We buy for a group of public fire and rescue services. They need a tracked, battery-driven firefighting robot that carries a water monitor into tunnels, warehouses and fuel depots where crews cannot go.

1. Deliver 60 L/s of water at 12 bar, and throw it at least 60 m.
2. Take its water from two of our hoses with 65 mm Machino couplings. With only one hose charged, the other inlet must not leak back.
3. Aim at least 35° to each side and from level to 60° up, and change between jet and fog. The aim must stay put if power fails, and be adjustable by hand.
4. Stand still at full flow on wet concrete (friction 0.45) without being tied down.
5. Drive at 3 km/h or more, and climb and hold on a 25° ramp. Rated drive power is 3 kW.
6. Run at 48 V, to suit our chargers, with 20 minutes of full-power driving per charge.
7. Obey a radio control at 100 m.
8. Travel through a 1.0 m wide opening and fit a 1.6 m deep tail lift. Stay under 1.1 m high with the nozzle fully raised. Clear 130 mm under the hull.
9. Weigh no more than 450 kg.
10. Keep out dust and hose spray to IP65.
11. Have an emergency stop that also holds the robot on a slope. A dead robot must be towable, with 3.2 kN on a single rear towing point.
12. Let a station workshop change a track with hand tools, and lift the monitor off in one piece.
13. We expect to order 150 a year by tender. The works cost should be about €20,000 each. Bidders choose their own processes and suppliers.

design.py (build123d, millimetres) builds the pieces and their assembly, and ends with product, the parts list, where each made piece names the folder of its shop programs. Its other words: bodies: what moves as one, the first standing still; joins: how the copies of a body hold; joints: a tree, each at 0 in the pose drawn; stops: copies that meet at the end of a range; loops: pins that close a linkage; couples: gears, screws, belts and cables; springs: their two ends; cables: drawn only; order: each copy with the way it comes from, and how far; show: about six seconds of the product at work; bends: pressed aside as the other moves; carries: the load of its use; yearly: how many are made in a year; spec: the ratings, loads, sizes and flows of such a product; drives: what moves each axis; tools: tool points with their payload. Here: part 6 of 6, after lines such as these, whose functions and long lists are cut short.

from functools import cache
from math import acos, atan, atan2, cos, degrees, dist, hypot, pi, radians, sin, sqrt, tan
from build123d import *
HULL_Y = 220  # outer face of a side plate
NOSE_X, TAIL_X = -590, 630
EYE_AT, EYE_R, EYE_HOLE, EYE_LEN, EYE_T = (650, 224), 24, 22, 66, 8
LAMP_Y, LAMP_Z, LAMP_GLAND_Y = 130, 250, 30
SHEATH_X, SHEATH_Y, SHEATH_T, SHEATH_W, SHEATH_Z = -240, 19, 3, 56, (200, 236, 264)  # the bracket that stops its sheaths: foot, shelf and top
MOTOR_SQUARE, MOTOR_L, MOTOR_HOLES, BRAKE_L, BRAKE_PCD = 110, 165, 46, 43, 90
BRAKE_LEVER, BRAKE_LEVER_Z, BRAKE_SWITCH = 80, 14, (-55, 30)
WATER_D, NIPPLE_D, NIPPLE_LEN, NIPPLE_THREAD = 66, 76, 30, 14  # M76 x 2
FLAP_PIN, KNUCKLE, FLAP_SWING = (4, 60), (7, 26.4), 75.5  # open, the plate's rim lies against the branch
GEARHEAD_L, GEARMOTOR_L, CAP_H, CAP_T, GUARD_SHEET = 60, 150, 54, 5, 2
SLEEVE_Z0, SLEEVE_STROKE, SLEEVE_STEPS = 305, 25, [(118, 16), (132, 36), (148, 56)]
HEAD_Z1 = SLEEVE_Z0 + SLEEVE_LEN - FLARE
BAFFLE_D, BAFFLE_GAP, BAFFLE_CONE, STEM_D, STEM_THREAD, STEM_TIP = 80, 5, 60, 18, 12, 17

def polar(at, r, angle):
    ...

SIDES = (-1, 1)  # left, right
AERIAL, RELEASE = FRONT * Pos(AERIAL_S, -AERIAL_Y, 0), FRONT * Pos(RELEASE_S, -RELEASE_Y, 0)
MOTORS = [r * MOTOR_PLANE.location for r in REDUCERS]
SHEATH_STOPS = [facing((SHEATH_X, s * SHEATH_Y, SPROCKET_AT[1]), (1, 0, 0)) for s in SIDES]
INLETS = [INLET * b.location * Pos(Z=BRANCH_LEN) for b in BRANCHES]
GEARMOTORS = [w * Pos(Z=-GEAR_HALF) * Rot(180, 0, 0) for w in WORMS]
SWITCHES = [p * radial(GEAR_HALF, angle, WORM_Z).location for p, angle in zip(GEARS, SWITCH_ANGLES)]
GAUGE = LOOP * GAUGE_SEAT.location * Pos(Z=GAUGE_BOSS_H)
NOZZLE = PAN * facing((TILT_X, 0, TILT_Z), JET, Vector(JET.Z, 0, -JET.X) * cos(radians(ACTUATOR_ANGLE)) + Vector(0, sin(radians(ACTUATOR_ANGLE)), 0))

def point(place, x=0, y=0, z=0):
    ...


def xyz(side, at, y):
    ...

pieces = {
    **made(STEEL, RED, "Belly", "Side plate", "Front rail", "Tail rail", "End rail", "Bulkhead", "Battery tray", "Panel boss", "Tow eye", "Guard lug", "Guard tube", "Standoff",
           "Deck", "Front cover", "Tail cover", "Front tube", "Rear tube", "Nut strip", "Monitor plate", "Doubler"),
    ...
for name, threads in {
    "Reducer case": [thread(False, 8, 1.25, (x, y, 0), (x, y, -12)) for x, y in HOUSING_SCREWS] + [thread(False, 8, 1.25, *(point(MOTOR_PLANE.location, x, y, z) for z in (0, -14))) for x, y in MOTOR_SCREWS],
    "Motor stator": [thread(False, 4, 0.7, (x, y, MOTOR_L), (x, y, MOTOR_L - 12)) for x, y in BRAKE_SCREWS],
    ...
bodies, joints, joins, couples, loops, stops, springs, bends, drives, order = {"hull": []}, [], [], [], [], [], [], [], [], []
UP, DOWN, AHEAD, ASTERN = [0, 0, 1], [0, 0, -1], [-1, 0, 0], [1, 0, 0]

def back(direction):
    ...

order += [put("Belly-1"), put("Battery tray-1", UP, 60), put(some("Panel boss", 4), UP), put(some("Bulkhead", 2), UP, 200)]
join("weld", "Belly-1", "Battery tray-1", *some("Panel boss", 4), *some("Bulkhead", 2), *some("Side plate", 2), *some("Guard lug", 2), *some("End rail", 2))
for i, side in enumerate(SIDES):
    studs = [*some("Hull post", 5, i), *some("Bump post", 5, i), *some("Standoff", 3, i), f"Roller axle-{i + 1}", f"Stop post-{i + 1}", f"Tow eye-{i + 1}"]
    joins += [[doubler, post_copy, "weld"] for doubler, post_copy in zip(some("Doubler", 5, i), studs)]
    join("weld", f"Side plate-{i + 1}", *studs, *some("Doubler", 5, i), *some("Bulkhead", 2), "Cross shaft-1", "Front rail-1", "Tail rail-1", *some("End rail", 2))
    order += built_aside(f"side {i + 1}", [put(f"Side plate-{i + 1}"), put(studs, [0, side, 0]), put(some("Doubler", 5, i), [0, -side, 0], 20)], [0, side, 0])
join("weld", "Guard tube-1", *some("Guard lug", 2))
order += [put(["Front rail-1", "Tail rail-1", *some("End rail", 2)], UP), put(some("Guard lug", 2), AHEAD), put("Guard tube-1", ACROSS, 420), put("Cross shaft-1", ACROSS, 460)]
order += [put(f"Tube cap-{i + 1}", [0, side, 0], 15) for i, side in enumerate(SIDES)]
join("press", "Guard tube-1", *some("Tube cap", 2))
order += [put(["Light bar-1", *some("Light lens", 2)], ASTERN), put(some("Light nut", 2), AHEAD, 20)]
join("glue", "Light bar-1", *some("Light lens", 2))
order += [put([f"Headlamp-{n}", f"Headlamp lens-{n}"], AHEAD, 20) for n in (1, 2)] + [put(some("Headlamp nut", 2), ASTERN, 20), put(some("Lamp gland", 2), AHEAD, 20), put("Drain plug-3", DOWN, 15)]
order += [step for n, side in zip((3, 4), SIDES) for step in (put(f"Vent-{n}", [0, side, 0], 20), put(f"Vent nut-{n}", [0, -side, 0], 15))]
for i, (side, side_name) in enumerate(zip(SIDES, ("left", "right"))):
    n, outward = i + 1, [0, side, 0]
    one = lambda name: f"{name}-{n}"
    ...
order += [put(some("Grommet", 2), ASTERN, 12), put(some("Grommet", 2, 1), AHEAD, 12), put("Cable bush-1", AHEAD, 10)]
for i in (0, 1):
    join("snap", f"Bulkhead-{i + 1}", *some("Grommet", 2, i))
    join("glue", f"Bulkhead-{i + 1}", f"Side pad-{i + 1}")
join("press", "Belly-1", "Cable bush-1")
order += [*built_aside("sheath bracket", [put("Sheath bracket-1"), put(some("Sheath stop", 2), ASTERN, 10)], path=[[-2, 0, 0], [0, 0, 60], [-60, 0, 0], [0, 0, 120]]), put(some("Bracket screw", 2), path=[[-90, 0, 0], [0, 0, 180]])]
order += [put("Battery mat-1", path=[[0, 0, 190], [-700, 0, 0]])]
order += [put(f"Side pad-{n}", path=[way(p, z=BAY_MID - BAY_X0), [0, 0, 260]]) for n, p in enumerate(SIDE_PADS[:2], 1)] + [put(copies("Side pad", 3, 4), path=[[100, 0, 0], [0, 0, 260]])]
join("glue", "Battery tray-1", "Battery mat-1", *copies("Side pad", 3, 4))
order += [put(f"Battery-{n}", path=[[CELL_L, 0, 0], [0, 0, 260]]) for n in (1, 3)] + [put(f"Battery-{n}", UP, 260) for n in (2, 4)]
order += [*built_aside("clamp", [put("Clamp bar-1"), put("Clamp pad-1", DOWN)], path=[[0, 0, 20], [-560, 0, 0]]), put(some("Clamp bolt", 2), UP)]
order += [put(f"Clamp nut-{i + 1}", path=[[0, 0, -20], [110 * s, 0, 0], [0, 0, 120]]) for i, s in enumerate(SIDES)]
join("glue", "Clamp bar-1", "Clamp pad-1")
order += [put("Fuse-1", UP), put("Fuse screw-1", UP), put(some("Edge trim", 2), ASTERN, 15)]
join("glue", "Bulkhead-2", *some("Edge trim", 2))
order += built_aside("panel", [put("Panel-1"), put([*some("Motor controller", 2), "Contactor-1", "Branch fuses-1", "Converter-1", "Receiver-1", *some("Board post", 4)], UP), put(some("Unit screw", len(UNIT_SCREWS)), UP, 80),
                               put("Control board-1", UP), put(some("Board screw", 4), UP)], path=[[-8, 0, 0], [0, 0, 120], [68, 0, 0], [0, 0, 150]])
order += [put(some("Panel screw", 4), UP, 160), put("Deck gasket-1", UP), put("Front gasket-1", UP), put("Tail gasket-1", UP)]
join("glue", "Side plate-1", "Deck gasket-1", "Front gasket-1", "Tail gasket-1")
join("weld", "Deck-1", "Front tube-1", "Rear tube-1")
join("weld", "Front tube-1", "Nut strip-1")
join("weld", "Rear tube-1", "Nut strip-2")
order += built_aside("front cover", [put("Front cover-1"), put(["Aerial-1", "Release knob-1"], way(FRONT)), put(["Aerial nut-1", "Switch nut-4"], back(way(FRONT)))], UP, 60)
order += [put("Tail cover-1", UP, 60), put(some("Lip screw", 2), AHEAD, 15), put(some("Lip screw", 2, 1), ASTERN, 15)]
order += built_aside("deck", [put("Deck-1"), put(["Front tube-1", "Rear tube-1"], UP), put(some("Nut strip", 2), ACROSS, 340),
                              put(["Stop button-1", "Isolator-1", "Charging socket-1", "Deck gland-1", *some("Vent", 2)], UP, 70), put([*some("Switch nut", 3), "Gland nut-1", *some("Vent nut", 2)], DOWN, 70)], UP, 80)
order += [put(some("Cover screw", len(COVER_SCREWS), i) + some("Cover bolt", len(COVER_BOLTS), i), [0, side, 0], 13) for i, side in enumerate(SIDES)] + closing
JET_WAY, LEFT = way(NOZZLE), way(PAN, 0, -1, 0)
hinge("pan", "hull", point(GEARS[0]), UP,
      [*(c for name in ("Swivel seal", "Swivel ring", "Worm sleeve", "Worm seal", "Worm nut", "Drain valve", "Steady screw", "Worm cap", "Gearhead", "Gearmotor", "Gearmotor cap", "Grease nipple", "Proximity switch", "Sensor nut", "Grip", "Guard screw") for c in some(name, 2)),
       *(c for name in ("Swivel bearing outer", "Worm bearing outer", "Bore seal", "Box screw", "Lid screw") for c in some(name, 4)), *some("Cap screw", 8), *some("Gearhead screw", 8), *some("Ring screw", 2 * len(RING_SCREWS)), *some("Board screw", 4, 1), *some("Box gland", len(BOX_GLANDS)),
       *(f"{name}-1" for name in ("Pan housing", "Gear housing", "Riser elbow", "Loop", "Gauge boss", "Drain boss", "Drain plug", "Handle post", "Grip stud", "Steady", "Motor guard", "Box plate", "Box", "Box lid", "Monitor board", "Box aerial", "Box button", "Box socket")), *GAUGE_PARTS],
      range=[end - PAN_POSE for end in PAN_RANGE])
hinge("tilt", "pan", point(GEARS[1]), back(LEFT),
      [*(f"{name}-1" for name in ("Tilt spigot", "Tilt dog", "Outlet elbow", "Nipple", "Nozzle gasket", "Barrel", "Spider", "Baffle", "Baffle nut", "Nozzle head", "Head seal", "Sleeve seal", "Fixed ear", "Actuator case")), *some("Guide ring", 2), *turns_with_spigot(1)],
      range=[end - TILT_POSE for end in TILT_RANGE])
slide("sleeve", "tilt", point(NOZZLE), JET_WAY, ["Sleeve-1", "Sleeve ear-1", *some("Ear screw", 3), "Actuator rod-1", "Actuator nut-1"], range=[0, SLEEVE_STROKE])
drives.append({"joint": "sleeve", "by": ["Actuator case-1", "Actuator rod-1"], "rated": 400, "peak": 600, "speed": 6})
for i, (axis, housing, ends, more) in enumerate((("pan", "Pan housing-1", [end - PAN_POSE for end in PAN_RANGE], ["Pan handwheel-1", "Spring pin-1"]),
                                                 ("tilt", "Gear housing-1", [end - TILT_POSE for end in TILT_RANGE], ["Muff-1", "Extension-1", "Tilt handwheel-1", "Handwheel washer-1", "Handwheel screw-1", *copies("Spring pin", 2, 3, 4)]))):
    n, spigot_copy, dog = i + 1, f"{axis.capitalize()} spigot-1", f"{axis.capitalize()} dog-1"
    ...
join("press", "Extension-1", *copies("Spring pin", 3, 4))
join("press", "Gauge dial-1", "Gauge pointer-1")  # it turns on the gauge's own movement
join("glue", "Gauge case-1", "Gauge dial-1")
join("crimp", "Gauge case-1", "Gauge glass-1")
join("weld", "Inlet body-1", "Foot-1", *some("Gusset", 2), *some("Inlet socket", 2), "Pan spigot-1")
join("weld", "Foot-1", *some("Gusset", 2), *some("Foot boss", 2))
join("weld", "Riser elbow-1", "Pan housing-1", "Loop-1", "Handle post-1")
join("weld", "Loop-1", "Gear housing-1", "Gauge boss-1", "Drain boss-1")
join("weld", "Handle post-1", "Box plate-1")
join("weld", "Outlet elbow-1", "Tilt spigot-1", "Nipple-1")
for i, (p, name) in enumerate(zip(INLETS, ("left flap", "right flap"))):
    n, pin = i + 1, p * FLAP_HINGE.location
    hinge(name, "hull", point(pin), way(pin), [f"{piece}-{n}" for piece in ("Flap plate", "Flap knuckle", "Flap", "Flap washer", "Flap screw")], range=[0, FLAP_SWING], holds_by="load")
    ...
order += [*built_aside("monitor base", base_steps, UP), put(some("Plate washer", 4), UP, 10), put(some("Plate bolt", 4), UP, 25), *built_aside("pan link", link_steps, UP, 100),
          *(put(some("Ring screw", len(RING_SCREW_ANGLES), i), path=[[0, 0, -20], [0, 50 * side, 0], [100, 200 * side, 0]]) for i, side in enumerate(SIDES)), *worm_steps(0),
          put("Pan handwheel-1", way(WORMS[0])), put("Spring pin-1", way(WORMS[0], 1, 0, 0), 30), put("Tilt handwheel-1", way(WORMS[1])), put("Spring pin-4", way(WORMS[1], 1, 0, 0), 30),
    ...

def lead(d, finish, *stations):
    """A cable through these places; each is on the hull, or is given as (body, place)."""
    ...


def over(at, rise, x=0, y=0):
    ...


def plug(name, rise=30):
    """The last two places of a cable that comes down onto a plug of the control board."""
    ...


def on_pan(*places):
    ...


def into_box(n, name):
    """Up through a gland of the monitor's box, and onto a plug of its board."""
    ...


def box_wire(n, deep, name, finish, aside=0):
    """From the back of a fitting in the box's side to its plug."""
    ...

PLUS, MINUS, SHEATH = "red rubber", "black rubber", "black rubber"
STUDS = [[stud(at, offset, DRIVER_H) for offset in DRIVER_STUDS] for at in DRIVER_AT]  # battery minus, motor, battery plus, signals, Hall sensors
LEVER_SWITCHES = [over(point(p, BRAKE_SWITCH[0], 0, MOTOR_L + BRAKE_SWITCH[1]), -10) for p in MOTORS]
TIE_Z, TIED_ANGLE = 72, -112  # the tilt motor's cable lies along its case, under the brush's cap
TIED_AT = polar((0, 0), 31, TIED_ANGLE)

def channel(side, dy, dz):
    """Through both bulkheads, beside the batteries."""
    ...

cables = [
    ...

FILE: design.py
    lead(5, SHEATH, *(("pan", point(GEARMOTORS[0], z=GEARMOTOR_L + z)) for z in (13, 26)), *on_pan((36, -250, 614), (10, -190, 600), (-45, -105, 590), (-88, -42, 600), (-125, -36, 650)), *into_box(3, "pan")),
    lead(5, SHEATH, *(("pan", point(GEARMOTORS[1], *at)) for at in ((0, 0, GEARMOTOR_L + 13), (0, 0, GEARMOTOR_L + 22), (-6, -22, GEARMOTOR_L + 26), *((*TIED_AT, z) for z in (GEARMOTOR_L, TIE_Z)), (-12, -38, 56), (4, -52, 40), (40, -50, 16))),
         *on_pan((-205, -92, 684)), *into_box(5, "tilt")),
    lead(3, "white plastic", *(("pan", point(GEARMOTORS[1], *polar((0, 0), r, TIED_ANGLE + turn), TIE_Z)) for r, turn in ((35, 0), *((29.8, a) for a in range(36, 360, 36)), (35, 360)))),  # the tie that holds it to the motor
    lead(3.5, SHEATH, *(("pan", point(SWITCHES[0], z=z)) for z in (20, 36)), *on_pan((-130, -6, 650)), *into_box(2, "pan switch")),
    lead(3.5, SHEATH, *(("pan", point(SWITCHES[1], z=z)) for z in (20, 30)), *on_pan((-112, -76, 480), (-100, -52, 540), (-112, -46, 640)), *into_box(4, "tilt switch")),
    lead(4, SHEATH, *(("pan", point(GAUGE, x, z=21)) for x in (31.5, 46)), *on_pan((-40, -186, 764), (-90, -140, 738), (-122, -112, 704)), *into_box(6, "pressure")),
    lead(3, SHEATH, LEVER_SWITCHES[0], over(LEVER_SWITCHES[0], -16, y=14), over(LEVER_SWITCHES[1], -16, y=-14), LEVER_SWITCHES[1]),
    lead(4, SHEATH, over(LEVER_SWITCHES[0], 0, 6), over(LEVER_SWITCHES[0], -14, 16, -4), (-208, -70, 232), (-214, -140, 244), (-224, -170, 256), *channel(-1, 2, 3)[1:], (350, -100, 270), (500, -76, 256), *plug("release", 36)),
    box_wire(0, 6, "aerial", SHEATH),
    *(box_wire(n, deep, name, finish, aside) for n, deep, name in ((1, 16, "button"), (2, 12, "service")) for finish, aside in ((PLUS, -2.5), (MINUS, 2.5))),
]
for i, (side, side_name) in enumerate(zip(SIDES, ("left", "right"))):
    x, y, z = point(MOTORS[i])
    case, brake = abs(y) + MOTOR_SQUARE / 2, abs(y) + 51.5
    cables += [
        lead(12, "orange rubber", (x + 90, side * case, z - 10), (x + 130, side * (case + 22), z - 8), *channel(side, 0, -10), over(STUDS[i][1], 32, -45, side * 14), STUDS[i][1]),
        lead(5, SHEATH, (x + 140, side * case, z + 12), (x + 165, side * (case + 14), z + 12), *channel(side, -12, 6), over(STUDS[i][4], 45, -45), over(STUDS[i][4], 20, -6), STUDS[i][4]),
        lead(5, SHEATH, (x + MOTOR_L + 12, side * brake, z), (x + MOTOR_L + 32, side * (brake + 13), z), *channel(side, -16, -4), (380, side * 90, 285), (490, side * 70, 260), *plug(f"{side_name} brake", 40)),
        lead(5, SHEATH, (NOSE_X - 22, side * (LAMP_Y - 30), LAMP_Z), (NOSE_X - 44, side * 62, LAMP_Z), *((NOSE_X + dx, side * LAMP_GLAND_Y, LAMP_Z) for dx in (-26, 12)),
             (-450, side * 28, 290), (-380, side * 60, 322), (-300, side * 160, 316), *channel(side, 15, -4),
             (400, side * 200, 245), (540, side * 165, 240), *plug(f"{side_name} lamp", 36)),
        lead(4, SHEATH, STUDS[i][3], over(STUDS[i][3], 18, 8), (500, side * 70, 245), *plug(f"{side_name} controller", 34)),
        lead(5, SHEATH, *(point(RELEASE, 0, 3 * side, z) for z in (-26, -34)), (-232, 126, 314 + 3 * side), (-208, 88, 292 + 6 * side), (-203, side * SHEATH_Y + 28, 268 - 4 * side),
             *(point(SHEATH_STOPS[i], z=z) for z in (14, 4))),  # the sheath of a Bowden cable, down to its stop
        lead(1.6, "stainless steel", point(SHEATH_STOPS[i], z=4), (x + MOTOR_L + BRAKE_LEVER_Z, side * SHEATH_Y, z)),  # its wire, on to the brake's lever
    ]

JET_REACTION = 2900  # N, at 60 L/s and 12 bar. A wet floor (friction 0.45) holds that from 30 degrees of elevation up; below 35, the pump is throttled to 7 bar, with or without a tether

product = {
    "name": "Tracked firefighting robot",
    "yearly": 150,
    "pieces": pieces, "bodies": bodies, "joins": joins, "joints": joints, "stops": stops, "loops": loops, "couples": couples, "springs": springs, "bends": bends,
    "drives": drives, "cables": cables, "order": order,
    "tools": [{"on": "Nozzle head-1", "at": point(NOZZLE, z=HEAD_Z1), "payload_kg": 3}],  # an estimate: the water in the outlet and a foam tube
    "show": [
        {"move": {"left sprocket": 360, "right sprocket": 360}, "seconds": 1.5, "steady": True},
        {"light": True, "seconds": 0.3},
        {"move": {"pan": 40, "tilt": -35}, "seconds": 1.5},
        {"move": {"pan": -35, "sleeve": SLEEVE_STROKE}, "seconds": 1.5},
        {"move": {"pan": 0, "tilt": 20, "sleeve": 0}, "seconds": 1.5},
    ],
    "carries": [{"on": ["Nozzle head-1"], "newtons": JET_REACTION, "way": back(JET_WAY)}],
    "spec": {"size": [1400, 850, None], "grams": 405000, "volts": 48, "watts": 3000, "ip": 65,
             "loads": [{"in": "Inlet body-1", "bar": 12}, {"in": "Loop-1", "bar": 12}, {"on": "Tow eye-1", "newtons": 3200, "way": ASTERN, "at": xyz(-1, EYE_AT, HULL_Y + EYE_T / 2)}],
             "flows": [{"of": "water", "bar": 12, "in": point(INLETS[0], z=NIPPLE_LEN + 80), "open": {"left flap": FLAP_SWING}, "out": point(NOZZLE, BAFFLE_D / 2 + 8, 0, HEAD_Z1 + 12), "bore": BAFFLE_GAP - 1}]},
}
